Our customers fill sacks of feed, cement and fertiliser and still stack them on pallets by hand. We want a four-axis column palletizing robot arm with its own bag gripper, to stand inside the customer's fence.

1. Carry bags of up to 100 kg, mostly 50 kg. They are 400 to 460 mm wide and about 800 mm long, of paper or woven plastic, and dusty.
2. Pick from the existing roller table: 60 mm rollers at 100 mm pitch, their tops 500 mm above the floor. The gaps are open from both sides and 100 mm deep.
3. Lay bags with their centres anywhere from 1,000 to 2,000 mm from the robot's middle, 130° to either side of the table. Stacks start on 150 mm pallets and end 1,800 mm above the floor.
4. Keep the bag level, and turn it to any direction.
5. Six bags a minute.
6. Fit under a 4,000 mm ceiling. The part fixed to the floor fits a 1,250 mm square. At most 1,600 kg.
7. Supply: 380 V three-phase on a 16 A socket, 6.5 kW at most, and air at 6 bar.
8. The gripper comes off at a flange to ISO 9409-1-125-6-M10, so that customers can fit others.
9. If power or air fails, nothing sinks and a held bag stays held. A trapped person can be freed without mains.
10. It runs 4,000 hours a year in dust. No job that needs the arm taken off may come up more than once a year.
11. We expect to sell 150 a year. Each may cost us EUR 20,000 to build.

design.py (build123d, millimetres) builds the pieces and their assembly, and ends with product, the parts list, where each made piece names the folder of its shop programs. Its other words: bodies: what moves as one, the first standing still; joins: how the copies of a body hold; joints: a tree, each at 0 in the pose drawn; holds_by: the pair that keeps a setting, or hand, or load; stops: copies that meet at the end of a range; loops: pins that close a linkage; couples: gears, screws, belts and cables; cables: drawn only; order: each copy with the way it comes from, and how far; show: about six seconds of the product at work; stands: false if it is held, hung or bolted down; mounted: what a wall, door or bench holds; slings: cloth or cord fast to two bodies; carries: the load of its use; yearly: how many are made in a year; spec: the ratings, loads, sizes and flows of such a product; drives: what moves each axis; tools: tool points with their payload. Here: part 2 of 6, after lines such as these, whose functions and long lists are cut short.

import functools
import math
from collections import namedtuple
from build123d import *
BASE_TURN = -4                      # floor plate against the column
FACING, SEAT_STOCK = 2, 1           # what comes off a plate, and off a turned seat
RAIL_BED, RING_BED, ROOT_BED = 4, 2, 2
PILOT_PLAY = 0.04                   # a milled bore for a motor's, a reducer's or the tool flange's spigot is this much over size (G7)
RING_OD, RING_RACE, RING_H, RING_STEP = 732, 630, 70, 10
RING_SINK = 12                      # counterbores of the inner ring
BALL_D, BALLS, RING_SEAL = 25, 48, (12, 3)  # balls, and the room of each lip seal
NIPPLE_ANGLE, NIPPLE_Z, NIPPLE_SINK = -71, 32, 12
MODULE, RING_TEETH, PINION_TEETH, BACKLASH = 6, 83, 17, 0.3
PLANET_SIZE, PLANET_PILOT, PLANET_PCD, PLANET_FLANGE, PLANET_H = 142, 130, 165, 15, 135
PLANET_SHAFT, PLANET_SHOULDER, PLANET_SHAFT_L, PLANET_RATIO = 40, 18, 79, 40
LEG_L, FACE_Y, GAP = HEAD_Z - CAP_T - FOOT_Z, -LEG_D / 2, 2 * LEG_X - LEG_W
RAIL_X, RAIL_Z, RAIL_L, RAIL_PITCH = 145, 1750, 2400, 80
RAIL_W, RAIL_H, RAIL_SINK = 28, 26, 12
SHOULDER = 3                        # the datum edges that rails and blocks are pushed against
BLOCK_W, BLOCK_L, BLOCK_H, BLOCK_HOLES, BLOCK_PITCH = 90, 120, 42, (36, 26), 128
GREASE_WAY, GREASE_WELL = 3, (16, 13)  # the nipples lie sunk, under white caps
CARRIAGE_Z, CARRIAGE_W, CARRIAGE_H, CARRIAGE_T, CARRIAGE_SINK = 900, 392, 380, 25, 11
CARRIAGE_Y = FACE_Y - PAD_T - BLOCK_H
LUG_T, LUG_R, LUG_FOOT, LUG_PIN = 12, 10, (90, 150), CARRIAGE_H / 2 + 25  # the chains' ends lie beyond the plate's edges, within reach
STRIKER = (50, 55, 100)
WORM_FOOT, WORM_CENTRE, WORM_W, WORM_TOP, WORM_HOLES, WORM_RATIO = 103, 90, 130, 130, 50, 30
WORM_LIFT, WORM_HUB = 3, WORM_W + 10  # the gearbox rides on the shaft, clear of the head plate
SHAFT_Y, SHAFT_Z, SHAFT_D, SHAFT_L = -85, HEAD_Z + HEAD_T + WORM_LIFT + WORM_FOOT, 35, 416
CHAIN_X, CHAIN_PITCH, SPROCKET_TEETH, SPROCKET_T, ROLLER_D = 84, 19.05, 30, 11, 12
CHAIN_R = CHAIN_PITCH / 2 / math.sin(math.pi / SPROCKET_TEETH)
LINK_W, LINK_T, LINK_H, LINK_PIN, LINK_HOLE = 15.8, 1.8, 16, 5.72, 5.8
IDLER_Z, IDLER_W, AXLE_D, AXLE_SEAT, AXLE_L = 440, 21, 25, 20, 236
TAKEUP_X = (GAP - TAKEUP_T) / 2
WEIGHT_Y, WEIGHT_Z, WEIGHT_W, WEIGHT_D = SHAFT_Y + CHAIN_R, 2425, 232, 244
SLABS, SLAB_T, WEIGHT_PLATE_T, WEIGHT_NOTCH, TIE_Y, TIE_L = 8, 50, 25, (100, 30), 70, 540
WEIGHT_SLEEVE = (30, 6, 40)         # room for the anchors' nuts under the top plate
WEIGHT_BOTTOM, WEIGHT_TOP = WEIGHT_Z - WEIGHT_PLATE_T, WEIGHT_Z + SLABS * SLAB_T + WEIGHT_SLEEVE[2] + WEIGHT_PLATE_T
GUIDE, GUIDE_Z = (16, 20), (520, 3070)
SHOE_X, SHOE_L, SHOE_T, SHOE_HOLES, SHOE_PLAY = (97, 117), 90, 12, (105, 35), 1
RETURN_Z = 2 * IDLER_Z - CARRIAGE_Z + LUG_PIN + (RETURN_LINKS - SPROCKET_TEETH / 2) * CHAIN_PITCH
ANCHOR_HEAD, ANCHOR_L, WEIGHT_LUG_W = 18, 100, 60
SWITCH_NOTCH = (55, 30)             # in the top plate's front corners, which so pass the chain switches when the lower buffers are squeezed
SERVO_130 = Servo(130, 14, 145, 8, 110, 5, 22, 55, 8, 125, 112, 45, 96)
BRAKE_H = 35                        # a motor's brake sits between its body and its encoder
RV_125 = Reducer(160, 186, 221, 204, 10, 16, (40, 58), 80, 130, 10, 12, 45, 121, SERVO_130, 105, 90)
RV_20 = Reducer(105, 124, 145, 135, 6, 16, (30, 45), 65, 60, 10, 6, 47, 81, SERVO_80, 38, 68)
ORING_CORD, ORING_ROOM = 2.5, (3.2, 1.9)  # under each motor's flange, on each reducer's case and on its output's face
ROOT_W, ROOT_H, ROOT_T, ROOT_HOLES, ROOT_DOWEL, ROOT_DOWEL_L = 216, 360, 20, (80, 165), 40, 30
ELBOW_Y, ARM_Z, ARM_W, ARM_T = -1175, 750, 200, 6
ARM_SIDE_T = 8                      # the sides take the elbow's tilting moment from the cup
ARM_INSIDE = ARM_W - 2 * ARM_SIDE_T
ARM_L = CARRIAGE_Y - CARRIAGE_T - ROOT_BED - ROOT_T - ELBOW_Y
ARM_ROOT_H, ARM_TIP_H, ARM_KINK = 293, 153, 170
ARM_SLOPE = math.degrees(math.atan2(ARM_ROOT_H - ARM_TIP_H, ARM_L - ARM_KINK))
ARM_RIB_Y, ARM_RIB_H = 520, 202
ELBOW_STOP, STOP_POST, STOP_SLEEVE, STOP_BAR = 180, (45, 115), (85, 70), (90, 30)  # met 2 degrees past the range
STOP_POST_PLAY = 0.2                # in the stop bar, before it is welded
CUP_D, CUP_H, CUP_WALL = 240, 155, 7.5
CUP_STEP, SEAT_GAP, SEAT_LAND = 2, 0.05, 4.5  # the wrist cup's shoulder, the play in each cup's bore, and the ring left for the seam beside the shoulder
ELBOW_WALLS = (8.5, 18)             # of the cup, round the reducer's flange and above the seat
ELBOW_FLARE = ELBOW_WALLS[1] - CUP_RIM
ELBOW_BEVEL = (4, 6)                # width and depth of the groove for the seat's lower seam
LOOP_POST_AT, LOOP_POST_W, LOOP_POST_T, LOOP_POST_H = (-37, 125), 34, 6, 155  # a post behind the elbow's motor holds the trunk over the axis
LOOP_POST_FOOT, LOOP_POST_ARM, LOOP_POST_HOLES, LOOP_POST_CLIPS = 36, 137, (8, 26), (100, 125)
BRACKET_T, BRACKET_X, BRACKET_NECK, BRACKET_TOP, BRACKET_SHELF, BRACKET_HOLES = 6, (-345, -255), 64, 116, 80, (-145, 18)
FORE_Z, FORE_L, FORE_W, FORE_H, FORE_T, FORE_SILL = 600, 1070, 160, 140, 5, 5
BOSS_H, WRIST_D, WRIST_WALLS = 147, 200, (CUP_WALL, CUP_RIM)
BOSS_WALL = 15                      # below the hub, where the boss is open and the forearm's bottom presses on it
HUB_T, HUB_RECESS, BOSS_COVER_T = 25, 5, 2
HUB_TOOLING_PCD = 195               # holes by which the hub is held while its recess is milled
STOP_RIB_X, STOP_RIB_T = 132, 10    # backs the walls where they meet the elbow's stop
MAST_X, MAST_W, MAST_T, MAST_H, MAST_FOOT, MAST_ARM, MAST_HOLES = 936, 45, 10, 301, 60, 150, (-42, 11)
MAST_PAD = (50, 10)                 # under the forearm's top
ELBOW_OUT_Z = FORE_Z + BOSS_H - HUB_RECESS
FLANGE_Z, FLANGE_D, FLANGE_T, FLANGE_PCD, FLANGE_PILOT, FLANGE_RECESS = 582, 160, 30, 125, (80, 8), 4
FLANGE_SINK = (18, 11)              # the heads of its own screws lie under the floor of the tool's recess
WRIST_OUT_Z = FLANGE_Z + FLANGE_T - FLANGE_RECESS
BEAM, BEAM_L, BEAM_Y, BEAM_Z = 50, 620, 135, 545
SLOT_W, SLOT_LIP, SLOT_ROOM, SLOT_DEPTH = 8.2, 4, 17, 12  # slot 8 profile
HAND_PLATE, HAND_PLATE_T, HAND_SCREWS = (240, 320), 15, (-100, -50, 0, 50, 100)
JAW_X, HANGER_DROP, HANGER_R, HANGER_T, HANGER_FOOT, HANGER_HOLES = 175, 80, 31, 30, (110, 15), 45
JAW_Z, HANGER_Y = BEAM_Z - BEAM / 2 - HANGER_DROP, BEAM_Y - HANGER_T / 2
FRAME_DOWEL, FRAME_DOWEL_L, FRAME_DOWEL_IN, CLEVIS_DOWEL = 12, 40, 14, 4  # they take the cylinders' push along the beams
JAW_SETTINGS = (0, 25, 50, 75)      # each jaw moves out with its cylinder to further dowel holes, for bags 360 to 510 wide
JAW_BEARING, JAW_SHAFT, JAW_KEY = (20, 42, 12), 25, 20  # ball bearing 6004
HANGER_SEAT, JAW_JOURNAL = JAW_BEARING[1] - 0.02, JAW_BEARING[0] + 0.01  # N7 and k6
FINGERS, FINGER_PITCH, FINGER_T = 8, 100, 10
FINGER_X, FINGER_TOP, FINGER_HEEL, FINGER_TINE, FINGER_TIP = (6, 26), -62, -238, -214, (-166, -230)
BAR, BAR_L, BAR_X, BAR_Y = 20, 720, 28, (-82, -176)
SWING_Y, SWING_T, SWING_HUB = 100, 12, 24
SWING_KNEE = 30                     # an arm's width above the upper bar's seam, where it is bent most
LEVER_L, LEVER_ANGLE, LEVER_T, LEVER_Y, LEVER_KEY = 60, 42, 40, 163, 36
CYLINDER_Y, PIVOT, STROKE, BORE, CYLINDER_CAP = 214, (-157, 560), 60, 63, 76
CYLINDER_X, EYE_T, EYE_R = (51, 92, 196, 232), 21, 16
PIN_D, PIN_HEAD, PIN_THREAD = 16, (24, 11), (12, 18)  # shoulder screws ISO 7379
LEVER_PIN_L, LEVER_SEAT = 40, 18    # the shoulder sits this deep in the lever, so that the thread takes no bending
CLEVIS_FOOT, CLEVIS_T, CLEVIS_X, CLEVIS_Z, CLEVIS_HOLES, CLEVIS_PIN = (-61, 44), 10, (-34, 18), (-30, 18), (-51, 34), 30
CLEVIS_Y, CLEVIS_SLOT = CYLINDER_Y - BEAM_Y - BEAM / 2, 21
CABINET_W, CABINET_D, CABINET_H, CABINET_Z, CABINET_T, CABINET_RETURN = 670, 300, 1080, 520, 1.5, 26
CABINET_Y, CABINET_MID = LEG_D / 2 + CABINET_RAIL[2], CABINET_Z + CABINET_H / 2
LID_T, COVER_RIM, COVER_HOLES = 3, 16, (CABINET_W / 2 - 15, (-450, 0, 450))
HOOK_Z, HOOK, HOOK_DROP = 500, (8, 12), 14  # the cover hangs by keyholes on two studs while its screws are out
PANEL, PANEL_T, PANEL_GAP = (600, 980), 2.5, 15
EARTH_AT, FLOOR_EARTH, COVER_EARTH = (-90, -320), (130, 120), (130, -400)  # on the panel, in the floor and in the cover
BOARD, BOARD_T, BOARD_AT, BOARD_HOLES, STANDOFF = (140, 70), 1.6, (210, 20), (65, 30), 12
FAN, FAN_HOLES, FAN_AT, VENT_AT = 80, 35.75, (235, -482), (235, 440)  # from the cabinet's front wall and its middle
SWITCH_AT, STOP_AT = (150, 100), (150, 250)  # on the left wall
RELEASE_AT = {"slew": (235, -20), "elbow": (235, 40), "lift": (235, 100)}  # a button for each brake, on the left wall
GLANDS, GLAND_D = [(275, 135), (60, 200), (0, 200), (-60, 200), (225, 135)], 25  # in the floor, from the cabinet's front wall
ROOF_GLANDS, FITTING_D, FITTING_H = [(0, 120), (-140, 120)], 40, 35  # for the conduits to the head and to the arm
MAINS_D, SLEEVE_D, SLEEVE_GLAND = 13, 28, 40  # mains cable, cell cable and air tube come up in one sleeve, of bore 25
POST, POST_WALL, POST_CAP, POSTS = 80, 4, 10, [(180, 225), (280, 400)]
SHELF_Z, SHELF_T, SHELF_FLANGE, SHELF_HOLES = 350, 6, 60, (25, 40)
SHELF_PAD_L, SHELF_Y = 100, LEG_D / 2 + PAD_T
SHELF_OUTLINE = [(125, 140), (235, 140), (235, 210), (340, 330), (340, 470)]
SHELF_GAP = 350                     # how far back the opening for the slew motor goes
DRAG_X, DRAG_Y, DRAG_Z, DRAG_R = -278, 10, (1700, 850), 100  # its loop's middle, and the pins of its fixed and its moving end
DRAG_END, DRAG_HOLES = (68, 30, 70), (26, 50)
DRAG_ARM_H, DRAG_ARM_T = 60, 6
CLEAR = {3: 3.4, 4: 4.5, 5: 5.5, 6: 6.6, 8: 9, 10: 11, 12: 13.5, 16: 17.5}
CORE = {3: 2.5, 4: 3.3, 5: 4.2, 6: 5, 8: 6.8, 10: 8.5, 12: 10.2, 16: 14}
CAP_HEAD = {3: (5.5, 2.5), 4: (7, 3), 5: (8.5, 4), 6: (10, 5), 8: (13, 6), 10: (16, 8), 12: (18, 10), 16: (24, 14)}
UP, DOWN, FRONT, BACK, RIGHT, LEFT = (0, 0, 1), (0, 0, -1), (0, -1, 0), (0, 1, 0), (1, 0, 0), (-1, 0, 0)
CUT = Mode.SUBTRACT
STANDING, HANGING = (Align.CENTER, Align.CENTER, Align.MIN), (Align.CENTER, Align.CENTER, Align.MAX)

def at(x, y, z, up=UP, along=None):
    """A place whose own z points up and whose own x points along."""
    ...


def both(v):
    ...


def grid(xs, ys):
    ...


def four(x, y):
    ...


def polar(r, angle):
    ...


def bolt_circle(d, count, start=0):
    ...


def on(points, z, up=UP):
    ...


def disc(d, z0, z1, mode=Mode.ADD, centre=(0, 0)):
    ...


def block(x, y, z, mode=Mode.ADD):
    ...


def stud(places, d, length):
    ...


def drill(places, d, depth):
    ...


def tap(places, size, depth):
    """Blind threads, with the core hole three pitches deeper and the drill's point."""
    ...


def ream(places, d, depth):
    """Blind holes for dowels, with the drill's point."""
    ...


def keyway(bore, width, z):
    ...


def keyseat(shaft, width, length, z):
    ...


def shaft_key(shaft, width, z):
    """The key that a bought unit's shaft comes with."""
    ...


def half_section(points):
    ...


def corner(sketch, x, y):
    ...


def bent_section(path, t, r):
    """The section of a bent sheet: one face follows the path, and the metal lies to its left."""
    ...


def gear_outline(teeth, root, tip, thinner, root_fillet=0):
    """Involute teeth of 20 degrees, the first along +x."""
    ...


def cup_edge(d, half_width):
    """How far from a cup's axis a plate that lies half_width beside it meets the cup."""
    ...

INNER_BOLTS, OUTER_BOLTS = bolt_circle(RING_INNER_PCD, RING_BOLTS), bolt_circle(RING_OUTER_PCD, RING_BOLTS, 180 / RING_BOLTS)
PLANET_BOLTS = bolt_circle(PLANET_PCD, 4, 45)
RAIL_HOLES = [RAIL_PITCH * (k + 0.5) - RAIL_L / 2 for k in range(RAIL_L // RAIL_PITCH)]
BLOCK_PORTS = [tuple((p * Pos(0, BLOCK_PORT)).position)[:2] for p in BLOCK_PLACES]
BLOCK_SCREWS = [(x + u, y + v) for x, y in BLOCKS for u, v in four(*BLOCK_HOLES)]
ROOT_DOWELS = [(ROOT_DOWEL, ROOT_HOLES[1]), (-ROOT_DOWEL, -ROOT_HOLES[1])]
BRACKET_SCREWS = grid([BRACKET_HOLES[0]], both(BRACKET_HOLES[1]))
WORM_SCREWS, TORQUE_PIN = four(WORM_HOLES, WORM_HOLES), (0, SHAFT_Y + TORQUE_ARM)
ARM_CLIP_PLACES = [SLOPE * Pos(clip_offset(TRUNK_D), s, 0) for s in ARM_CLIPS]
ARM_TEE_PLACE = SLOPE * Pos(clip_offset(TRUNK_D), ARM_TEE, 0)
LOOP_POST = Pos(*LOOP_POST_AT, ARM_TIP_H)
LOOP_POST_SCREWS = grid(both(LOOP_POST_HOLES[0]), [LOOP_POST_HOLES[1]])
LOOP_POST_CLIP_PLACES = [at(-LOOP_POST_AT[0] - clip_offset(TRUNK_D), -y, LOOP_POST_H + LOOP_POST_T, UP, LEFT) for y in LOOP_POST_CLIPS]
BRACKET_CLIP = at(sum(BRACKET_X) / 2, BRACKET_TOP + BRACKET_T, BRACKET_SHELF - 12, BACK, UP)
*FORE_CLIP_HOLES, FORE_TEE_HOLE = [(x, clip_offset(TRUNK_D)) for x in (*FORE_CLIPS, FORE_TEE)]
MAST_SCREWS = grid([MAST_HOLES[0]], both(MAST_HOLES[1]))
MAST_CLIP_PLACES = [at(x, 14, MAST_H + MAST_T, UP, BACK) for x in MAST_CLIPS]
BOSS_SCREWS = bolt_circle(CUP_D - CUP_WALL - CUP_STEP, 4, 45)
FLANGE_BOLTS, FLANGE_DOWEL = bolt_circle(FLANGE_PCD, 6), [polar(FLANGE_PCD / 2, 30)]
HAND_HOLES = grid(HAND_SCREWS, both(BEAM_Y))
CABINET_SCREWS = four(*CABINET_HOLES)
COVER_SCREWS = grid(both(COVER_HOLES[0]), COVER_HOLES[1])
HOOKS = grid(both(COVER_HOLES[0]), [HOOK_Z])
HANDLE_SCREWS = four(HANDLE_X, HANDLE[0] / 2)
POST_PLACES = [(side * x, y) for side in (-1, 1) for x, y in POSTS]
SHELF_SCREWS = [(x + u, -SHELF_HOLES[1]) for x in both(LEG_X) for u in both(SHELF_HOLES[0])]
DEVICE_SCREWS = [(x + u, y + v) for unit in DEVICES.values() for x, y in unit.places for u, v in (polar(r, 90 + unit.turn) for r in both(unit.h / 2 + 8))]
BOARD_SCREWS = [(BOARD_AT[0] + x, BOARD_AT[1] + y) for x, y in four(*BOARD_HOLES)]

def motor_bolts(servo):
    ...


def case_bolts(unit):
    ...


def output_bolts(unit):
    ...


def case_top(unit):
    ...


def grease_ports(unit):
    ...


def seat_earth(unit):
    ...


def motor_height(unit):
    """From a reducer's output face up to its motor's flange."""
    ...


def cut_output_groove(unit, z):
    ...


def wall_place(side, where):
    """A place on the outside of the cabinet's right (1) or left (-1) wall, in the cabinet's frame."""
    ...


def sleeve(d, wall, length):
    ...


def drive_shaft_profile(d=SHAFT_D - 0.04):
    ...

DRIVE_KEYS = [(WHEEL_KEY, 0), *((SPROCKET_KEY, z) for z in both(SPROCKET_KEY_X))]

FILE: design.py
@functools.cache
def make_drive_shaft():
    with BuildPart() as shaft:
        revolve(half_section(drive_shaft_profile()), Axis.Z)
        for length, z in DRIVE_KEYS:
            keyseat(SHAFT_D, 10, length, z)
    return shaft.part


def idler_axle_profile():
    seat, end, shoulder = AXLE_SEAT / 2 - 0.02, AXLE_L / 2, CHAIN_X - IDLER_W / 2
    half = [(AXLE_D / 2, shoulder), (seat, shoulder), (seat, end - 1), (seat - 1, end), (0, end)]
    return [(r, -z) for r, z in half[::-1]] + half


@functools.cache
def make_idler_axle():
    with BuildPart() as axle:
        revolve(half_section(idler_axle_profile()), Axis.Z)
        drill([at(AXLE_SEAT / 2, 0, z, RIGHT) for z in both(TAKEUP_X)], 10, AXLE_SEAT)
    return axle.part


def weight_outline():
    with BuildSketch() as outline:
        RectangleRounded(WEIGHT_W, WEIGHT_D, 10)
        with Locations(*grid(both(WEIGHT_W / 2), [0])):
            RectangleRounded(WEIGHT_W - 2 * WEIGHT_NOTCH[0], WEIGHT_NOTCH[1], 8, mode=CUT)
    return outline.sketch


@functools.cache
def make_weight_slab():
    with BuildPart() as slab:
        extrude(weight_outline(), SLAB_T)
        drill(on(grid([0], both(TIE_Y)), SLAB_T), CLEAR[16], SLAB_T)
    return slab.part


def weight_end(outline, *holes):
    with BuildPart() as plate:
        extrude(outline, WEIGHT_PLATE_T)
        for points, d in ((grid([0], both(TIE_Y)), CLEAR[16]), *holes):
            drill(on(points, WEIGHT_PLATE_T), d, WEIGHT_PLATE_T)
        tap(on(four(*SHOE_HOLES), WEIGHT_PLATE_T), 6, 15)
    return plate.part


@functools.cache
def make_weight_plate():
    return weight_end(weight_outline())


@functools.cache
def make_anchor_plate():
    """Hangs on the hoist chains' anchors; its middle thread takes the crane's eye bolt"""
    with BuildSketch() as outline:
        add(weight_outline())
        with Locations(*grid(both(WEIGHT_W / 2), [-WEIGHT_D / 2])):
            RectangleRounded(2 * SWITCH_NOTCH[0], 2 * SWITCH_NOTCH[1], 8, mode=CUT)
    return weight_end(outline.sketch, (grid(both(CHAIN_X), [0]), CLEAR[12]), ([(0, 0)], 16))


@functools.cache
def make_weight_sleeve():
    return sleeve(*WEIGHT_SLEEVE)


@functools.cache
def make_weight_lug():
    """Takes a return chain's connecting link"""
    pin = WEIGHT_BOTTOM - RETURN_Z
    with BuildPart() as lug:
        with BuildSketch():
            half = [(WEIGHT_LUG_W / 2, 0), (LUG_R, WEIGHT_LUG_W / 2 - LUG_R), (LUG_R, pin)]
            Polygon(*half, *[(-x, y) for x, y in half[::-1]], align=None)
            with Locations((0, pin)):
                Circle(LUG_R)
        extrude(amount=LUG_T / 2, both=True)
        drill(on([(0, pin)], LUG_T / 2), LINK_HOLE, LUG_T)
    return lug.part


@functools.cache
def make_shoe():
    with BuildPart() as shoe:
        block(SHOE_X, both(SHOE_L / 2), (0, SHOE_T))
        block((GAP / 2 - GUIDE[0] - SHOE_PLAY, GAP / 2), both(GUIDE[1] / 2 + SHOE_PLAY), (0, SHOE_T), CUT)
        drill(on(grid([SHOE_HOLES[0]], both(SHOE_HOLES[1])), SHOE_T), CLEAR[6], SHOE_T)
    return shoe.part


CARRIAGE_RIDGE, ROOT_SEAT = (BLOCK_W / 2 - RAIL_X + 0.5, RAIL_X - BLOCK_W / 2), ROOT_W + 4
LUG_LINE = SHAFT_Y - CHAIN_R - CARRIAGE_Y - SHOULDER


@functools.cache
def make_carriage_plate():
    """Lands for the blocks, of which the right row lies against a shoulder, and a seat for the arm's root."""
    top, through = CARRIAGE_T + FACING, CARRIAGE_T + FACING + SHOULDER
    with BuildPart() as plate:
        Box(CARRIAGE_W, CARRIAGE_H, top, align=STANDING)
        block(CARRIAGE_RIDGE, both(CARRIAGE_H / 2), (-SHOULDER, 0))
        block(both(ROOT_SEAT / 2), both(CARRIAGE_H / 2), (CARRIAGE_T, top), CUT)
        drill(on(BLOCK_SCREWS, top), CLEAR[10], top)
        drill(on(BLOCK_SCREWS, top), 18, CARRIAGE_SINK + FACING)
        drill(on(four(*ROOT_HOLES), top), 12, through)
        drill(on(ROOT_DOWELS, top), 10, through)
        drill(on(BRACKET_SCREWS, top), 8, top)
        drill(on(BLOCK_PORTS, top), *GREASE_WELL)
        tap(on(BLOCK_PORTS, top - GREASE_WELL[1]), 6, 7)
        drill(on(BLOCK_PORTS, top), GREASE_WAY, top)
    return plate.part


@functools.cache
def make_chain_lug():
    """Reaches past the plate's edge, behind the bellows; the hole takes a chain's connecting link"""
    near, far = LUG_LINE - LUG_R, LUG_LINE + LUG_R
    with BuildPart() as lug:
        with BuildSketch():
            Polygon((0, LUG_FOOT[0]), (far, LUG_FOOT[0] + far), (far, LUG_PIN), (near, LUG_PIN), (near, LUG_FOOT[1] + near), (0, LUG_FOOT[1]), align=None)
            with Locations((LUG_LINE, LUG_PIN)):
                Circle(LUG_R)
        extrude(amount=LUG_T / 2, both=True)
        drill(on([(LUG_LINE, LUG_PIN)], LUG_T / 2), LINK_HOLE, LUG_T)
    return lug.part


@functools.cache
def make_striker():
    """Meets a buffer with its whole end; the limit switches stand between the two, and sense the left one's side"""
    with BuildPart() as striker:
        Box(*STRIKER)
    return striker.part


@functools.cache
def make_cable_bracket():
    with BuildPart() as bracket:
        path = [(-BRACKET_NECK / 2, 0), (BRACKET_TOP + BRACKET_T, 0), (BRACKET_TOP + BRACKET_T, BRACKET_SHELF)]
        extrude(Plane.YZ.offset(BRACKET_X[0]) * bent_section(path, BRACKET_T, 8), BRACKET_X[1] - BRACKET_X[0], dir=RIGHT)
        block((BRACKET_X[1], BRACKET_HOLES[0] + 15), both(BRACKET_NECK / 2), (0, BRACKET_T))
        drill(on(BRACKET_SCREWS, BRACKET_T), CLEAR[8], BRACKET_T)
        drill(on([(BRACKET_X[0] + 28, 65)], BRACKET_T), 16, BRACKET_T)
        drill([BRACKET_CLIP], 5, BRACKET_T)
    return bracket.part


@functools.cache
def make_drag_arm():
    """Reaches back from the cable bracket to the energy chain's moving end"""
    bracket = CARRIAGE_Y - CARRIAGE_T - FACING - DRAG_Y + DRAG_R
    with BuildPart() as arm:
        block((bracket, DRAG_END[0] / 2 + 4), both(DRAG_ARM_H / 2), (-DRAG_ARM_T, 0))
        drill(on(grid(both(DRAG_HOLES[0]), [0]), 0), CLEAR[6], DRAG_ARM_T)
    return arm.part


# ---------------------------------------------------------------- upper arm: y runs from the elbow to the column

def root_plate(t, dowel_holes):
    with BuildPart() as plate:
        Box(ROOT_W, ROOT_H, t, align=STANDING)
        drill(on(four(*ROOT_HOLES), t), CLEAR[12], t)
        drill(on(ROOT_DOWELS, t), dowel_holes, t)
    return plate.part


@functools.cache
def make_root_flange():
    return root_plate(ROOT_T, 10)


@functools.cache
def make_root_bed():
    """Cast on the welded arm's flange, parallel to the elbow's axis"""
    return root_plate(ROOT_BED, 11)


@functools.cache
def make_arm_side():
    tip = cup_edge(CUP_D, ARM_INSIDE / 2)
    with BuildPart() as side:
        with BuildSketch():
            Polygon((tip, 0), (ARM_L, 0), (ARM_L, ARM_ROOT_H), (ARM_KINK, ARM_TIP_H), (tip, ARM_TIP_H), align=None)
        extrude(amount=ARM_SIDE_T / 2, both=True)
    return side.part


@functools.cache
def make_arm_top():
    run = (ARM_L - ARM_KINK - ARM_T * math.sin(math.radians(ARM_SLOPE))) / math.cos(math.radians(ARM_SLOPE))
    y, z = polar(run, ARM_SLOPE)
    with BuildPart() as top:
        path = [(ARM_KINK + y, ARM_TIP_H + z), (ARM_KINK, ARM_TIP_H), (0, ARM_TIP_H)]
        extrude(Plane.YZ * bent_section(path, ARM_T, 8), ARM_INSIDE / 2, both=True)
        disc(CUP_D, 0, ARM_ROOT_H, CUT)
        drill([*ARM_CLIP_PLACES, ARM_TEE_PLACE], 5, ARM_T)
        drill([LOOP_POST * Pos(x, y) for x, y in LOOP_POST_SCREWS], 6, ARM_T)
    return top.part


@functools.cache
def make_loop_post():
    """Holds the trunk over the elbow's axis, so that its loop swings to either side and never winds round the motor"""
    with BuildPart() as post:
        path = [(-LOOP_POST_ARM, LOOP_POST_H), (0, LOOP_POST_H), (0, 0), (LOOP_POST_FOOT + LOOP_POST_T, 0)]
        extrude(Plane.YZ * bent_section(path, LOOP_POST_T, 8), LOOP_POST_W / 2, both=True)
        drill(on(LOOP_POST_SCREWS, LOOP_POST_T), CLEAR[6], LOOP_POST_T)
        drill(LOOP_POST_CLIP_PLACES, 5, LOOP_POST_T)
    return post.part


@functools.cache
def make_arm_bottom():
    with BuildPart() as bottom:
        block(both(ARM_INSIDE / 2), (0, ARM_L), (0, ARM_T))
        disc(CUP_D, 0, ARM_T, CUT)
        drill(on([(0, ELBOW_STOP)], ARM_T), STOP_POST[0] + 0.4, ARM_T)
        drill(on([(0, ARM_L - 60)], ARM_T), 8, ARM_T)  # vent
    return bottom.part


@functools.cache
def make_stop_bar():
    """Leads the elbow stop's load into both sides of the arm"""
    with BuildPart() as bar:
        Box(ARM_INSIDE, *STOP_BAR, align=STANDING)
        drill([at(0, 0, STOP_BAR[1])], STOP_POST[0] + STOP_POST_PLAY, STOP_BAR[1])
    return bar.part


@functools.cache
def make_stop_post():
    """Welded through the stop bar; its sleeve stops the forearm both ways"""
    with BuildPart() as post:
        disc(STOP_POST[0], 0, STOP_POST[1])
    return post.part


def rib(w, h, t):
    """A bulkhead with a lightening hole, and corners cut back for the seams"""
    with BuildPart() as plate:
        with BuildSketch() as outline:
            Rectangle(w, h)
            chamfer(outline.vertices(), 12)
            Circle(0.3 * min(w, h) // 5 * 5, mode=CUT)
        extrude(amount=t / 2, both=True)
    return plate.part


@functools.cache
def make_arm_rib():
    return rib(ARM_INSIDE, ARM_RIB_H, ARM_T)


def cup_profile(d, h, depth, walls):
    """Bored from z = 0 to a shoulder at this depth, which sets its seat's height and squares it."""
    wide, narrow = (d / 2 - wall for wall in walls)
    return [(wide + 1, 0), (d / 2, 0), (d / 2, h), (narrow, h), (narrow, depth), (wide, depth), (wide, 1)]


def cup(profile, screws=()):
    with BuildPart() as tube:
        revolve(half_section(profile), Axis.Z)
        if screws:
            tap(on(screws, profile[2][1]), 4, 10)
    return tube.part


ELBOW_CUP = cup_profile(CUP_D, CUP_H, ELBOW_OUT_Z + motor_height(RV_125) + SEAT_STOCK - ARM_Z, ELBOW_WALLS)
FOREARM_BOSS = cup_profile(CUP_D, BOSS_H, HUB_T, (CUP_WALL, BOSS_WALL))
WRIST_CUP = cup_profile(WRIST_D, BOSS_H, WRIST_OUT_Z + motor_height(RV_20) + SEAT_STOCK - FORE_Z, WRIST_WALLS)


@functools.cache
def make_elbow_cup():
    """Its thick upper wall is chamfered to a narrow rim."""
    with BuildPart() as tube:
        revolve(half_section(ELBOW_CUP), Axis.Z)
        chamfer(tube.edges().filter_by(GeomType.CIRCLE).group_by(Axis.Z)[-1].sort_by(SortBy.RADIUS)[0], ELBOW_FLARE)
    return tube.part


Seat = namedtuple("Seat", "rim top flange spigot land floor bore step pilot face")


def seat_sizes(unit, cup_d, walls):
    """Radii, and heights over the reducer's flange."""
    return Seat(rim=cup_d / 2 - walls[0] - SEAT_GAP, top=unit.seat, flange=unit.flange / 2 + 0.5, spigot=(unit.spigot + PILOT_PLAY) / 2,
                land=case_top(unit) - unit.flange_z[1] + ORING_ROOM[1], floor=unit.height - unit.flange_z[1] + 2, bore=unit.servo.shaft / 2 + 14,
                step=unit.seat - unit.servo.spigot - 3, pilot=(unit.servo.pilot + PILOT_PLAY) / 2, face=cup_d / 2 - walls[1] - SEAT_LAND)


def drive_seat(unit, cup_d, walls, bevel=None):
    """The reducer's spigot enters from below and the motor's pilot from above, each against an O-ring; both are finished in the welded arm"""
    s, (room, deep) = seat_sizes(unit, cup_d, walls), ORING_ROOM
    low, high = -SEAT_STOCK, s.top + SEAT_STOCK
    edge = [(s.rim - bevel[0], 0), (s.rim, bevel[1])] if bevel else [(s.flange, 0), (s.flange, low), (s.rim, low)]
    with BuildPart() as seat:
        revolve(half_section([(s.spigot + 0.5, 0), *edge, (s.rim, high - 0.5), (s.rim - 0.5, high), (s.face, high), (s.face, s.top),
                              (s.pilot + room, s.top), (s.pilot + room, s.top - deep), (s.pilot, s.top - deep), (s.pilot, s.step), (s.bore, s.step),
                              (s.bore, s.floor), (s.spigot - 4, s.floor), (s.spigot - 4, s.land), (s.spigot, s.land), (s.spigot, 0.5)]), Axis.Z)
        tap(on(case_bolts(unit), 0, DOWN), unit.screw, 2.5 * unit.screw)
        tap(on(motor_bolts(unit.servo), unit.seat), unit.servo.screw, 13)
        tap([seat_earth(unit)], 5, 10)
        drill(on(grease_ports(unit), unit.seat), 8, unit.seat)  # one fills the reducer while the other vents it
    return seat.part

@functools.cache
def make_elbow_seat():
    return drive_seat(RV_125, CUP_D, ELBOW_WALLS, ELBOW_BEVEL)


# ---------------------------------------------------------------- forearm: x runs from the elbow to the wrist

@functools.cache
def make_forearm_boss():
    return cup(FOREARM_BOSS, BOSS_SCREWS)


def hub_profile(stock=0):
    rim, recess, floor = CUP_D / 2 - CUP_WALL - SEAT_GAP, (RV_125.output + PILOT_PLAY) / 2 - stock, HUB_T - HUB_RECESS + stock
    return [(0, 0), (rim - 0.5, 0), (rim, 0.5), (rim, HUB_T - 1), (rim - 1, HUB_T), (recess + 0.5, HUB_T),
            (recess, HUB_T - 0.5), (recess, floor), (0, floor)]


@functools.cache
def make_forearm_hub():
    """Takes the elbow reducer's output and shuts its grease in, in a recess that is finished in the welded forearm"""
    with BuildPart() as hub:
        revolve(half_section(hub_profile()), Axis.Z)
        cut_output_groove(RV_125, HUB_T - HUB_RECESS)
        drill(on(output_bolts(RV_125), HUB_T), CLEAR[RV_125.out_screw], HUB_T)
        drill(on(bolt_circle(HUB_TOOLING_PCD, 4), HUB_T), CLEAR[6], HUB_T)
    return hub.part


@functools.cache
def make_boss_cover():
    """Closes the elbow from below"""
    with BuildPart() as cover:
        disc(CUP_D, 0, BOSS_COVER_T)
        drill(on(BOSS_SCREWS, BOSS_COVER_T), CLEAR[4], BOSS_COVER_T)
    return cover.part


def forearm_plate(*holes):
    with BuildPart() as plate:
        block((0, FORE_L), both(FORE_W / 2 - FORE_T), (0, FORE_T))
        disc(CUP_D, 0, FORE_T, CUT)
        disc(WRIST_D, 0, FORE_T, CUT, (FORE_L, 0))
        for points, d in holes:
            drill(on(points, FORE_T), d, FORE_T)
    return plate.part


@functools.cache
def make_forearm_top():
    return forearm_plate(([*FORE_CLIP_HOLES, FORE_TEE_HOLE], 5), ([(MAST_X + x, y) for x, y in MAST_SCREWS], CLEAR[8]))


@functools.cache
def make_forearm_bottom():
    return forearm_plate(([(CUP_D, 0)], 8))  # vent


@functools.cache
def make_forearm_side():
    inside = FORE_W / 2 - FORE_T
    with BuildPart() as side:
        block((cup_edge(CUP_D, inside), FORE_L - cup_edge(WRIST_D, inside)), (0, FORE_H), both(FORE_T / 2))
    return side.part


@functools.cache
def make_forearm_rib():
    return rib(FORE_W - 2 * FORE_T, FORE_H - 2 * FORE_T, FORE_T)


@functools.cache
def make_stop_rib():
    return rib(FORE_W - 2 * FORE_T, FORE_H - 2 * FORE_T, STOP_RIB_T)


@functools.cache
def make_wrist_cup():
    return cup(WRIST_CUP)


@functools.cache
def make_wrist_seat():
    return drive_seat(RV_20, WRIST_D, WRIST_WALLS)


@functools.cache
def make_mast():
    """Holds the gripper's conduit over the wrist axis."""
    with BuildPart() as mast:
        path = [(-MAST_FOOT, 0), (0, 0), (0, MAST_H), (MAST_ARM, MAST_H)]
        extrude(Plane.XZ * bent_section(path, MAST_T, 12), MAST_W / 2, both=True)
        drill(on(MAST_SCREWS, MAST_T), CLEAR[8], MAST_T)
        drill(MAST_CLIP_PLACES, 5, MAST_T)
    return mast.part


@functools.cache
def make_mast_pad():
    with BuildPart() as pad:
        Box(MAST_PAD[0], FORE_W - 2 * FORE_T, MAST_PAD[1], align=HANGING)
        drill(on(grid([0], both(MAST_HOLES[1])), 0), 8, MAST_PAD[1])
    return pad.part


# ---------------------------------------------------------------- gripper

def flange_profile():
    rim, recess, pilot, floor = FLANGE_D / 2 - 0.03, RV_20.output / 2, FLANGE_PILOT[0] / 2, FLANGE_T - FLANGE_RECESS
    return [(pilot + 1, 0), (rim - 1, 0), (rim, 1), (rim, FLANGE_T - 1), (rim - 1, FLANGE_T), (recess + 1, FLANGE_T), (recess, FLANGE_T - 1),
            (recess, floor), (0, floor), (0, FLANGE_PILOT[1]), (pilot, FLANGE_PILOT[1]), (pilot, 1)]


@functools.cache
def make_tool_flange():
    """ISO 9409-1-125-6-M10; its closed floor and an O-ring shut the wrist reducer's grease in."""
    with BuildPart() as flange:
        revolve(half_section(flange_profile()), Axis.Z)
        cut_output_groove(RV_20, FLANGE_T - FLANGE_RECESS)
        drill(on(output_bolts(RV_20), FLANGE_T), CLEAR[RV_20.out_screw], FLANGE_T)
        drill(on(output_bolts(RV_20), FLANGE_PILOT[1], DOWN), *FLANGE_SINK)
        drill(on(FLANGE_BOLTS + FLANGE_DOWEL, FLANGE_T), 10, FLANGE_T)
    return flange.part


HAND_RECESS = BEAM_Z + BEAM / 2 + HAND_PLATE_T - FLANGE_Z


@functools.cache
def make_gripper_plate():
    with BuildPart() as plate:
        with BuildSketch():
            RectangleRounded(*HAND_PLATE, 10)
        extrude(amount=HAND_PLATE_T)
        drill([at(0, 0, HAND_PLATE_T)], FLANGE_D + PILOT_PLAY, HAND_RECESS)
        drill([at(0, 0, HAND_PLATE_T)], FLANGE_PILOT[0], HAND_PLATE_T)
        drill(on(FLANGE_BOLTS, HAND_PLATE_T), CLEAR[10], HAND_PLATE_T)
        drill(on(FLANGE_DOWEL, HAND_PLATE_T), 10, HAND_PLATE_T)
        drill(on(HAND_HOLES, HAND_PLATE_T), CLEAR[8], HAND_PLATE_T)
    return plate.part


def beam_section():
    """A 50 x 50 profile with four slots of size 8, a core hole and four corner cells."""
    face, lip, floor = BEAM / 2, BEAM / 2 - SLOT_LIP, BEAM / 2 - SLOT_DEPTH
    slot = [(face, SLOT_W / 2), (lip, SLOT_W / 2), (lip, SLOT_ROOM / 2), (lip - 4, SLOT_ROOM / 2), (floor, 5)]
    with BuildSketch() as section:
        RectangleRounded(BEAM, BEAM, 3)
        Circle(CORE[12] / 2, mode=CUT)
        with PolarLocations(0, 4):
            Polygon(*slot, *[(x, -y) for x, y in slot[::-1]], align=None, mode=CUT)
        with Locations(*four(17, 17)):
            RectangleRounded(10, 10, 1.5, mode=CUT)
    return section.sketch


BEAM_DOWELS = [spot for out in JAW_SETTINGS for spot in (*(at(0, -BEAM / 2, z, FRONT) for z in both(JAW_X + out)), at(-BEAM / 2, 0, PIVOT[0] + CLEVIS_DOWEL + out, LEFT))]
BEAM_DOWEL_DEPTH = FRAME_DOWEL_L - FRAME_DOWEL_IN + 2
HANGER_SPOT, CLEVIS_SPOT = at(0, HANGER_DROP, HANGER_T / 2, BACK), at(CLEVIS_DOWEL, 0, BEAM_Z - PIVOT[1], BACK)


@functools.cache
def make_beam():
    with BuildPart() as beam:
        extrude(beam_section(), BEAM_L / 2, both=True)
        ream(BEAM_DOWELS, FRAME_DOWEL, BEAM_DOWEL_DEPTH)
    return beam.part


@functools.cache
def make_hanger():
    """Holds a jaw's ball bearing under a beam."""
    under = HANGER_DROP - HANGER_FOOT[1]
    with BuildPart() as hanger:
        with BuildSketch() as outline:
            Circle(HANGER_R)
            Rectangle(2 * HANGER_R, under, align=(Align.CENTER, Align.MIN))
            with Locations((0, under)):
                Rectangle(*HANGER_FOOT, align=(Align.CENTER, Align.MIN))
            fillet([corner(outline, x, under) for x in both(HANGER_R)], 7)
        extrude(amount=HANGER_T)
        disc(HANGER_SEAT, 0, JAW_BEARING[2], CUT)
        disc(JAW_BEARING[1] - 6, 0, HANGER_T, CUT)
        chamfer(hanger.edges().filter_by(lambda e: e.geom_type == GeomType.CIRCLE and abs(2 * e.radius - HANGER_SEAT) < 0.01).sort_by(Axis.Z)[0], 0.5)
        drill([at(x, under, HANGER_T / 2, FRONT) for x in both(HANGER_HOLES)], CLEAR[8], HANGER_FOOT[1])
        ream([HANGER_SPOT], FRAME_DOWEL, FRAME_DOWEL_IN + 2)
    return hanger.part


JAW_ENDS = (-HANGER_Y - HANGER_T, LEVER_Y + LEVER_T - 0.5)
JAW_KEYS = [(JAW_SHAFT, 8, JAW_KEY, z) for z in both(SWING_Y)] + [(JAW_BEARING[0], 6, LEVER_KEY, JAW_ENDS[1] - 1 - LEVER_KEY / 2)]


def jaw_shaft_profile(stock=0):
    body, seat = JAW_SHAFT / 2 - 0.02 + stock, JAW_JOURNAL / 2 + stock
    return [(0, JAW_ENDS[0]), (seat - 1, JAW_ENDS[0]), (seat, JAW_ENDS[0] + 1), (seat, -HANGER_Y), (body, -HANGER_Y), (body, HANGER_Y),
            (seat, HANGER_Y), (seat, JAW_ENDS[1] - 0.5), (seat - 0.5, JAW_ENDS[1]), (0, JAW_ENDS[1])]


@functools.cache
def make_jaw_shaft():
    with BuildPart() as shaft:
        revolve(half_section(jaw_shaft_profile()), Axis.Z)
        for seat in JAW_KEYS:
            keyseat(*seat)
        tap([at(0, 0, JAW_ENDS[1])], 8, 16)
    return shaft.part


JAW_SPACER = (25, 2, LEVER_Y - HANGER_Y - JAW_BEARING[2])


@functools.cache
def make_jaw_spacer():
    return sleeve(*JAW_SPACER)


@functools.cache
def make_lever():
    pin, hub, end = polar(LEVER_L, LEVER_ANGLE), 21, EYE_R
    with BuildPart() as lever:
        with BuildSketch():
            Circle(hub)
            with Locations(pin):
                Circle(end)
            lean = math.degrees(math.acos((hub - end) / LEVER_L))
            flanks = [(Vector(polar(hub, LEVER_ANGLE + a)), Vector(pin) + polar(end, LEVER_ANGLE + a)) for a in both(lean)]
            Polygon(*flanks[0], *flanks[1][::-1], align=None)
        extrude(amount=LEVER_T)
        drill([at(0, 0, LEVER_T)], JAW_BEARING[0], LEVER_T)
        keyway(JAW_BEARING[0], 6, (0, LEVER_T))
        drill(on([pin], LEVER_T), PIN_THREAD[0], LEVER_T)
        drill(on([pin], LEVER_T), PIN_D, LEVER_SEAT)
    return lever.part


@functools.cache
def make_swing_arm():
    """Drawn as it hangs with the jaw shut: x points outward, y up."""
    back, low = BAR_X + BAR / 2, BAR_Y[1] - BAR / 2
    with BuildPart() as arm:
        with BuildSketch() as outline:
            Circle(SWING_HUB)
            Polygon((-10, -18), (back, -62), (back, low), (back + 14, low), (back + SWING_KNEE, -48), (16, 16), align=None)
            fillet([corner(outline, back + SWING_KNEE, -48), corner(outline, back, -62)], 12)
            fillet(corner(outline, back + 14, low), 8)
        extrude(amount=SWING_T / 2, both=True)
        drill([at(0, 0, SWING_T / 2)], JAW_SHAFT, SWING_T)
        keyway(JAW_SHAFT, 8, both(SWING_T / 2))
        drill([at(0, SWING_HUB, 0, BACK)], 6, SWING_HUB)
    return arm.part


@functools.cache
def make_finger():
    inner, outer = FINGER_X
    tip_x, tip_y = FINGER_TIP
    with BuildPart() as finger:
        with BuildSketch() as outline:
            Polygon((inner, FINGER_TOP), (inner, FINGER_TINE), (tip_x + 45, FINGER_TINE - 6), (tip_x, tip_y + 2.5), (tip_x, tip_y - 2.5),
                    (outer, FINGER_HEEL), (outer, FINGER_TOP), align=None)
            fillet(corner(outline, outer, FINGER_HEEL), 22)
            fillet(corner(outline, inner, FINGER_TINE), 16)
            fillet(corner(outline, inner, FINGER_TOP), 8)
            fillet(outline.vertices().group_by(Axis.X)[0], 2)
            with Locations(*grid([BAR_X], BAR_Y)):
                Rectangle(BAR, BAR + 0.2, mode=CUT)
        extrude(amount=FINGER_T / 2, both=True)
    return finger.part


@functools.cache
def make_finger_bar():
    with BuildPart() as bar:
        Box(BAR, BAR, BAR_L)
    return bar.part


CLEVIS_FACE = -CLEVIS_Y + CLEVIS_SLOT / 2 - CLEVIS_PIN


@functools.cache
def make_clevis():
    with BuildPart() as clevis:
        with BuildSketch(Plane.XY.offset(CLEVIS_Z[0])) as outline:
            Polygon((CLEVIS_FOOT[0], 0), (CLEVIS_FOOT[0], -CLEVIS_T), (CLEVIS_X[0], -CLEVIS_T), (CLEVIS_X[0], CLEVIS_FACE), (CLEVIS_X[1], CLEVIS_FACE),
                    (CLEVIS_X[1], -CLEVIS_T), (CLEVIS_FOOT[1], -CLEVIS_T), (CLEVIS_FOOT[1], 0), align=None)
            fillet([corner(outline, x, -CLEVIS_T) for x in CLEVIS_X], 9)
            fillet(corner(outline, CLEVIS_X[0], CLEVIS_FACE), 8)
            SlotCenterPoint((CLEVIS_X[1], -CLEVIS_Y), (-EYE_R - 1, -CLEVIS_Y), CLEVIS_SLOT, mode=CUT)
        extrude(amount=CLEVIS_Z[1] - CLEVIS_Z[0])
        drill([at(x, -CLEVIS_T, BEAM_Z - PIVOT[1], FRONT) for x in CLEVIS_HOLES], CLEAR[8], CLEVIS_T)
        drill([at(0, CLEVIS_FACE, 0, FRONT)], PIN_D, CLEVIS_PIN)
        tap([at(0, CLEVIS_FACE + CLEVIS_PIN, 0, FRONT)], PIN_THREAD[0], PIN_THREAD[1] + 3)
        ream([CLEVIS_SPOT], FRAME_DOWEL, FRAME_DOWEL_IN + 2)
    return clevis.part


# ---------------------------------------------------------------- cabinet: y runs back from its front wall, z from its middle

SHELL_H = CABINET_H - 2 * LID_T


@functools.cache
def make_cabinet_shell():
    half, edge = CABINET_W / 2, CABINET_W / 2 - CABINET_RETURN
    with BuildPart() as shell:
        path = [(-edge, CABINET_D), (-half, CABINET_D), (-half, 0), (half, 0), (half, CABINET_D), (edge, CABINET_D)]
        extrude(bent_section(path, CABINET_T, CABINET_T), SHELL_H / 2, both=True)
        drill([at(x, 0, z, FRONT) for x, z in CABINET_SCREWS], CLEAR[10], CABINET_T)
        drill([at(x, CABINET_D, z, BACK) for x, z in COVER_SCREWS + HOOKS], 6.4, CABINET_T)
        for opening in (wall_place(1, FAN_AT), wall_place(-1, VENT_AT)):
            drill([opening], FAN - 4, CABINET_T)
            drill([opening * Pos(x, y) for x, y in four(FAN_HOLES, FAN_HOLES)], CLEAR[4], CABINET_T)
        drill([wall_place(-1, where) for where in (SWITCH_AT, STOP_AT, *RELEASE_AT.values())], 22.3, CABINET_T)
    return shell.part


def cabinet_lid(holes):
    with BuildPart() as lid:
        with BuildSketch():
            RectangleRounded(CABINET_W, CABINET_D, 2 * CABINET_T, align=(Align.CENTER, Align.MIN))
        extrude(amount=LID_T)
        for points, d in holes:
            drill(on(points, LID_T), d, LID_T)
    return lid.part


@functools.cache
def make_cabinet_roof():
    return cabinet_lid([(ROOF_GLANDS[:1], GLAND_D + 0.3), (ROOF_GLANDS[1:], FITTING_D + 0.3)])


@functools.cache
def make_cabinet_floor():
    return cabinet_lid([(GLANDS, GLAND_D + 0.3), ([(x, y - CABINET_Y) for x, y in POST_PLACES], CLEAR[10]), ([FLOOR_EARTH], 5)])


@functools.cache
def make_cabinet_cover():
    """Its rims reach round the shell's sides."""
    half = CABINET_W / 2 + 1 + CABINET_T
    with BuildPart() as cover:
        path = [(half, -COVER_RIM), (half, CABINET_T), (-half, CABINET_T), (-half, -COVER_RIM)]
        extrude(bent_section(path, CABINET_T, CABINET_T), CABINET_H / 2, both=True)
        drill([at(x, CABINET_T, z, BACK) for x, z in COVER_SCREWS], CLEAR[5] + 1, CABINET_T)
        drill([at(COVER_EARTH[0], CABINET_T, COVER_EARTH[1], BACK)], 5, CABINET_T)
        drill([at(x, CABINET_T, z, BACK) for x, z in HANDLE_SCREWS], CLEAR[5], CABINET_T)
        with BuildSketch(Plane.XZ):
            with Locations(*[(x, z - HOOK_DROP) for x, z in HOOKS]):
                Circle(HOOK[1] / 2 + 1)
                SlotCenterPoint((0, HOOK_DROP / 2), (0, HOOK_DROP), HOOK[0] + 1)
        extrude(amount=-CABINET_T, mode=CUT)
    return cover.part


@functools.cache
def make_mounting_panel():
    with BuildPart() as panel:
        with BuildSketch():
            RectangleRounded(*PANEL, 5)
        extrude(amount=-PANEL_T)
        drill(on(CABINET_SCREWS, 0), CLEAR[10], PANEL_T)
        drill(on(DEVICE_SCREWS + [EARTH_AT], 0), 6.4, PANEL_T)
        drill(on(BOARD_SCREWS, 0), 4.2, PANEL_T)
    return panel.part


PANEL_SPACER = (20, 4)


@functools.cache
def make_panel_spacer():
    return sleeve(*PANEL_SPACER, PANEL_GAP)


@functools.cache
def make_output_board():
    """Switches the three brakes and the two valve coils"""
    with BuildPart() as board:
        Box(*BOARD, BOARD_T, align=STANDING)
        drill(on(four(*BOARD_HOLES), BOARD_T), 3.2, BOARD_T)
    return board.part


@functools.cache
def make_stand_shelf():
    """Screwed to a pad on the back of each leg; y is the column's."""
    with BuildPart() as shelf:
        path = [(SHELF_OUTLINE[-1][1], 0), (SHELF_Y, 0), (SHELF_Y, -SHELF_FLANGE)]
        extrude(Plane.YZ * bent_section(path, SHELF_T, 8), CABINET_W, both=True)
        with BuildSketch():
            half = [(SHELF_OUTLINE[0][0], SHELF_GAP), *SHELF_OUTLINE]
            Polygon(*half, *[(-x, y) for x, y in half[::-1]], align=None)
        extrude(amount=-SHELF_FLANGE, mode=Mode.INTERSECT)
        drill([at(x, SHELF_Y + SHELF_T, z, BACK) for x, z in SHELF_SCREWS], CLEAR[8], SHELF_T)
        drill(on([(GLANDS[0][0], CABINET_Y + GLANDS[0][1])], 0), SLEEVE_GLAND + 0.3, SHELF_T)
    return shelf.part


POST_L = CABINET_Z - SHELF_Z - POST_CAP


@functools.cache
def make_post():
    with BuildPart() as post:
        with BuildSketch():
            RectangleRounded(POST, POST, 2 * POST_WALL)
            RectangleRounded(POST - 2 * POST_WALL, POST - 2 * POST_WALL, POST_WALL, mode=CUT)
        extrude(amount=POST_L)
    return post.part


@functools.cache
def make_post_cap():
    with BuildPart() as cap:
        with BuildSketch():
            RectangleRounded(POST, POST, 2 * POST_WALL)
        extrude(amount=POST_CAP)
        drill([at(0, 0, POST_CAP)], 10, POST_CAP)
    return cap.part


# ---------------------------------------------------------------- bought drives

def raceway(z, seal_z):
    """One ring's share of the groove for the balls, and the groove for its seal."""
    with Locations((0, 0, z)):
        Torus(RING_RACE / 2, BALL_D / 2 + 0.05, mode=CUT)
    with BuildSketch(Plane.XZ) as groove:
        with Locations((RING_RACE / 2, seal_z)):
            Rectangle(*RING_SEAL, align=(Align.CENTER, Align.MIN))
    revolve(groove.sketch, Axis.Z, mode=CUT)


@functools.cache
def make_inner_ring():
    pitch = MODULE * RING_TEETH / 2
    with BuildPart() as ring:
        with BuildSketch():
            Circle(RING_RACE / 2 - 0.1)
            add(gear_outline(RING_TEETH, pitch - 0.8 * MODULE, pitch + 1.25 * MODULE, -BACKLASH), rotation=90 - BASE_TURN, mode=CUT)
        extrude(amount=RING_H)
        raceway((RING_H + RING_STEP) / 2, RING_STEP - RING_SEAL[1])
        drill(on(INNER_BOLTS, RING_H), CLEAR[16], RING_H)
        drill(on(INNER_BOLTS, RING_H), 26, RING_SINK)
    return ring.part


NIPPLE = Rot(0, 0, NIPPLE_ANGLE) * at(RING_OD / 2 - NIPPLE_SINK, 0, NIPPLE_Z, RIGHT)


@functools.cache
def make_outer_ring():
    with BuildPart() as ring:
        disc(RING_OD, 0, RING_H)
        chamfer(ring.edges().sort_by(Axis.Z)[0], 2)
        disc(RING_RACE, 0, RING_H, CUT)
        raceway((RING_H - RING_STEP) / 2, RING_H - RING_STEP)
        drill(on(OUTER_BOLTS, RING_H), 16, 32)
        drill([NIPPLE * Pos(0, 0, NIPPLE_SINK)], 20, NIPPLE_SINK)
        drill([NIPPLE], 8, 12)
        drill([NIPPLE], 4, (RING_OD - RING_RACE) / 2 - NIPPLE_SINK)
    return ring.part


@functools.cache
def make_slew_balls():
    """The row of balls, with their spacers as one ring"""
    with BuildPart() as row:
        disc(RING_RACE + 8, -4, 4)
        disc(RING_RACE - 8, -4, 4, CUT)
        with PolarLocations(RING_RACE / 2, BALLS, start_angle=180 / BALLS):
            Sphere(BALL_D / 2)
    return row.part


@functools.cache
def make_grease_nipple():
    with BuildPart() as nipple:
        disc(8, -6, 0)
        with BuildSketch():
            RegularPolygon(6.5, 6, major_radius=False)
        extrude(amount=5)
        disc(6.5, 5, 11)
    return nipple.part


@functools.cache
def make_block_nipple():
    with BuildPart() as nipple:
        disc(6, -5.5, 0)
        with BuildSketch():
            RegularPolygon(3.5, 6, major_radius=False)
        extrude(amount=3)
        disc(6.5, 3, 9.5)
    return nipple.part


def servo_section(servo):
    """A square with its corners scooped for the screws, and cooling grooves."""
    scoop = math.ceil(servo.size / math.sqrt(2) - servo.pcd / 2 + CAP_HEAD[servo.screw][0] / 2 + 2)
    with BuildSketch() as section:
        Rectangle(servo.size, servo.size)
        with Locations(*four(servo.size / 2, servo.size / 2)):
            Circle(scoop, mode=CUT)
        with PolarLocations(servo.size / 2, 4):
            with GridLocations(0, servo.size / 10, 1, 5):
                Rectangle(5, servo.size / 30, mode=CUT)
    return section.sketch


def power_socket(servo):
    return at(servo.size / 2 + 14, 0, servo.body - 16)


@functools.cache
def make_motor_case(servo):
    """Flange face at z = 0, the shaft downward."""
    body = servo.body
    with BuildPart() as case:
        with BuildSketch() as flange:
            Rectangle(servo.size, servo.size)
            chamfer(flange.vertices(), servo.size / 20)
        extrude(amount=servo.flange)
        extrude(Plane.XY.offset(servo.flange) * servo_section(servo), body - servo.flange)
        disc(servo.pilot - 0.04, -servo.spigot, 0)
        block((servo.size / 2 - 4, servo.size / 2 + 16), both(19), (body - 70, body - 28))
        drill(on(motor_bolts(servo), servo.flange), CLEAR[servo.screw], servo.flange)
        with Locations(power_socket(servo)):
            Cylinder(13, 40, align=HANGING)
        disc(servo.stator, 24, body - 20, CUT)
        disc(servo.shaft + 0.1, -servo.spigot, body, CUT)
    return case.part


@functools.cache
def make_stator(servo):
    """The stack, with its end windings."""
    body = servo.body
    with BuildPart() as stator:
        disc(servo.stator - 8, 24, body - 20)
        fillet(stator.edges().filter_by(GeomType.CIRCLE), 4)
        disc(servo.stator, 38, body - 34)
        disc(servo.size / 2 + 1, 24, body - 20, CUT)
    return stator.part


@functools.cache
def make_motor_rotor(servo):
    body = servo.body
    with BuildPart() as rotor:
        disc(servo.shaft - 0.02, -servo.reach, body - 0.5)
        chamfer(rotor.edges().sort_by(Axis.Z)[0], 1)
        disc(servo.size / 2, 24.2, body - 20.2)
        shaft_key(servo.shaft, servo.key, (3 - servo.reach, -12))
    return rotor.part


def encoder_socket(servo):
    return at(-servo.cap_d / 2 - 16, 0, servo.cap / 2 - 2, LEFT)


@functools.cache
def make_encoder(servo):
    with BuildPart() as cap:
        disc(servo.cap_d, 0, servo.cap)
        fillet(cap.edges().sort_by(Axis.Z)[-1], 10)
        stud([encoder_socket(servo) * Pos(0, 0, -24)], 18, 24)
        disc(servo.cap_d - 16, 4, servo.cap - 10, CUT)
        disc(servo.shaft + 4, 0, 4, CUT)
    return cap.part


@functools.cache
def make_brake():
    with BuildPart() as brake:
        extrude(servo_section(SERVO_130), BRAKE_H)
        disc(SERVO_130.shaft + 0.1, 0, BRAKE_H, CUT)
    return brake.part


def motor_socket(servo, top):
    """The keyed bore of a reducer's input, for a motor whose flange lies at z = top."""
    disc(servo.shaft, top - servo.reach - 1, top, CUT)
    keyway(servo.shaft, servo.key, (top - servo.reach, top))


PLANET_TOP = [at(x, y, PLANET_H) for x, y in bolt_circle(SERVO_130.pcd, 4)]


@functools.cache
def make_planetary_case():
    """The motor's flange stands at 45 degrees, which leaves the screws free."""
    with BuildPart() as case:
        with BuildSketch():
            RectangleRounded(PLANET_SIZE, PLANET_SIZE, 12)
        extrude(amount=PLANET_FLANGE)
        disc(PLANET_PILOT - 0.04, -10, 0)
        disc(PLANET_SIZE - 6, PLANET_FLANGE, PLANET_H - 25)
        with BuildSketch(Plane.XY.offset(PLANET_H - 25)):
            RectangleRounded(SERVO_130.size, SERVO_130.size, 10, rotation=45)
        extrude(amount=25)
        drill(on(PLANET_BOLTS, PLANET_FLANGE), CLEAR[10], PLANET_FLANGE)
        drill(PLANET_TOP, 8, 18)
        drill([at(0, 0, PLANET_H)], SERVO_130.pilot, 7)
        disc(50.1, -10, PLANET_H, CUT)
        disc(104, 29.8, 90, CUT)
    return case.part


@functools.cache
def make_planetary_output():
    end = -PLANET_SHOULDER - PLANET_SHAFT_L
    with BuildPart() as shaft:
        disc(PLANET_SHAFT - 0.02, end, -PLANET_SHOULDER)
        chamfer(shaft.edges().sort_by(Axis.Z)[0], 1)
        disc(50, -PLANET_SHOULDER, 30)
        disc(102, 30, 74)
        shaft_key(PLANET_SHAFT, 12, (end + 4, -PLANET_SHOULDER - 5))
        drill([at(0, 0, end, DOWN)], 16, 36)
    return shaft.part


@functools.cache
def make_planetary_input():
    with BuildPart() as sun:
        disc(70, 74.4, 89.8)
        disc(49.9, 89.8, PLANET_H - 10)
        motor_socket(SERVO_130, PLANET_H)
    return sun.part


WORM_BACK = [at(x, WORM_FOOT, z, BACK) for x, z in WORM_SCREWS]
WORM_TOP_HOLES = on([(x, y - WORM_CENTRE) for x, y in motor_bolts(SERVO_130)], WORM_TOP)


@functools.cache
def make_worm_case():
    """The output runs along x; the worm stands upright in front of it."""
    nose = -WORM_CENTRE - 45
    with BuildPart() as case:
        with BuildSketch(Plane.YZ) as outline:
            Polygon((nose, -WORM_FOOT), (WORM_FOOT, -WORM_FOOT), (WORM_FOOT, 90), (nose, 90), align=None)
            fillet(outline.vertices().group_by(Axis.X)[-1], 30)
            fillet(outline.vertices().group_by(Axis.X)[0], 10)
        extrude(amount=WORM_W / 2, both=True)
        block(both(24), (nose, nose + 8), (-75, 70), CUT)
        for x in (-54, -40, 34, 48):
            block((x, x + 6), (nose, nose + 8), (-75, 90), CUT)
        disc(88, 90, WORM_TOP - 16, centre=(0, -WORM_CENTRE))
        with BuildSketch(Plane.XY.offset(WORM_TOP - 16)):
            with Locations((0, -WORM_CENTRE)):
                RectangleRounded(SERVO_130.size, SERVO_130.size, 8)
        extrude(amount=16)
        drill(WORM_BACK, 12, 22)
        drill(WORM_TOP_HOLES, 8, 16)
        drill([at(0, -WORM_CENTRE, WORM_TOP)], SERVO_130.pilot, 7)
        disc(40.1, 60, WORM_TOP, CUT, (0, -WORM_CENTRE))
        disc(50, -75, 60, CUT, (0, -WORM_CENTRE))
        Cylinder(25.05, WORM_W, rotation=(0, 90, 0), mode=CUT)
        Cylinder(74, 40.4, rotation=(0, 90, 0), mode=CUT)
    return case.part


@functools.cache
def make_worm_wheel():
    with BuildPart() as wheel:
        Cylinder(25, WORM_HUB)
        Cylinder(72, 40)
        Cylinder(SHAFT_D / 2, WORM_HUB, mode=CUT)
        keyway(SHAFT_D, 10, both(WORM_W))
    return wheel.part


@functools.cache
def make_worm():
    with BuildPart() as worm:
        disc(35, -74.8, 50)
        disc(48, 50, 59.8)
        disc(40, 59.8, WORM_TOP - 10)
        motor_socket(SERVO_130, WORM_TOP)
    return worm.part


@functools.cache
def make_reducer_case(unit):
    """The output face lies at z = 0."""
    with BuildPart() as case:
        disc(unit.spigot - 0.04, 8, case_top(unit))
        chamfer(case.edges().filter_by(GeomType.CIRCLE), 0.5)
        disc(unit.flange, *unit.flange_z)
        disc(unit.output + 0.1, 0, unit.height, CUT)
        disc(unit.output + 12, 8, 16, CUT)
        disc(unit.output + 10.2, 23.8, unit.height - 11.8, CUT)
        drill(on(case_bolts(unit), unit.flange_z[1]), CLEAR[unit.screw], unit.flange_z[1] - unit.flange_z[0])
    return case.part


@functools.cache
def make_reducer_seal(unit):
    with BuildPart() as seal:
        r = unit.output / 2
        revolve(half_section([(r, 8), (r + 6, 8), (r + 6, 16), (r + 4.5, 16), (r + 4.5, 10), (r + 1.5, 10), (r + 1.5, 14), (r, 14)]), Axis.Z)
    return seal.part


def input_collar(unit):
    return unit.servo.shaft + 14, motor_height(unit) - unit.servo.reach - 8


@functools.cache
def make_reducer_output(unit):
    """The carrier with its main bearings, cranks and discs, as one; its middle is open to the output face"""
    hub, collar = input_collar(unit)
    with BuildPart() as carrier:
        disc(unit.output - 0.04, 0, unit.height)
        chamfer(carrier.edges().filter_by(GeomType.CIRCLE), 0.5)
        disc(unit.output + 10, 24, unit.height - 12)
        disc(hub + 0.2, 0, unit.height, CUT)
        disc(hub + 6.4, collar - 0.2, collar + 4.2, CUT)
        drill(on(output_bolts(unit), 0, DOWN), unit.out_screw, 20)
    return carrier.part


@functools.cache
def make_reducer_input(unit):
    hub, collar = input_collar(unit)
    with BuildPart() as gear:
        disc(hub - 8, 18, collar)
        disc(hub + 6, collar, collar + 4)
        disc(hub, collar + 4, motor_height(unit) - 9)
        motor_socket(unit.servo, motor_height(unit))
    return gear.part


@functools.cache
def make_oring(bore, cord=ORING_CORD):
    with BuildPart() as ring:
        Torus((bore + cord) / 2, cord / 2)
    return ring.part


# ---------------------------------------------------------------- bought guides, chains and bearings

def rail_section(play=0):
    w, groove = RAIL_W / 2 + play, RAIL_W / 2 - 4 + play
    half = [(w, 0), (w, 7), (groove, 10), (groove, 15 - play), (w, 19 - play), (w, RAIL_H - 3), (w - 3, RAIL_H + play)]
    with BuildSketch(Plane.XZ) as section:
        Polygon(*half, *[(-x, z) for x, z in half[::-1]], align=None)
    return section.sketch


@functools.cache
def make_rail():
    with BuildPart() as rail:
        extrude(rail_section(), RAIL_L / 2, both=True)
        drill(on(grid([0], RAIL_HOLES), RAIL_H), CLEAR[8], RAIL_H)
        drill(on(grid([0], RAIL_HOLES), RAIL_H), 14, RAIL_SINK)
    return rail.part
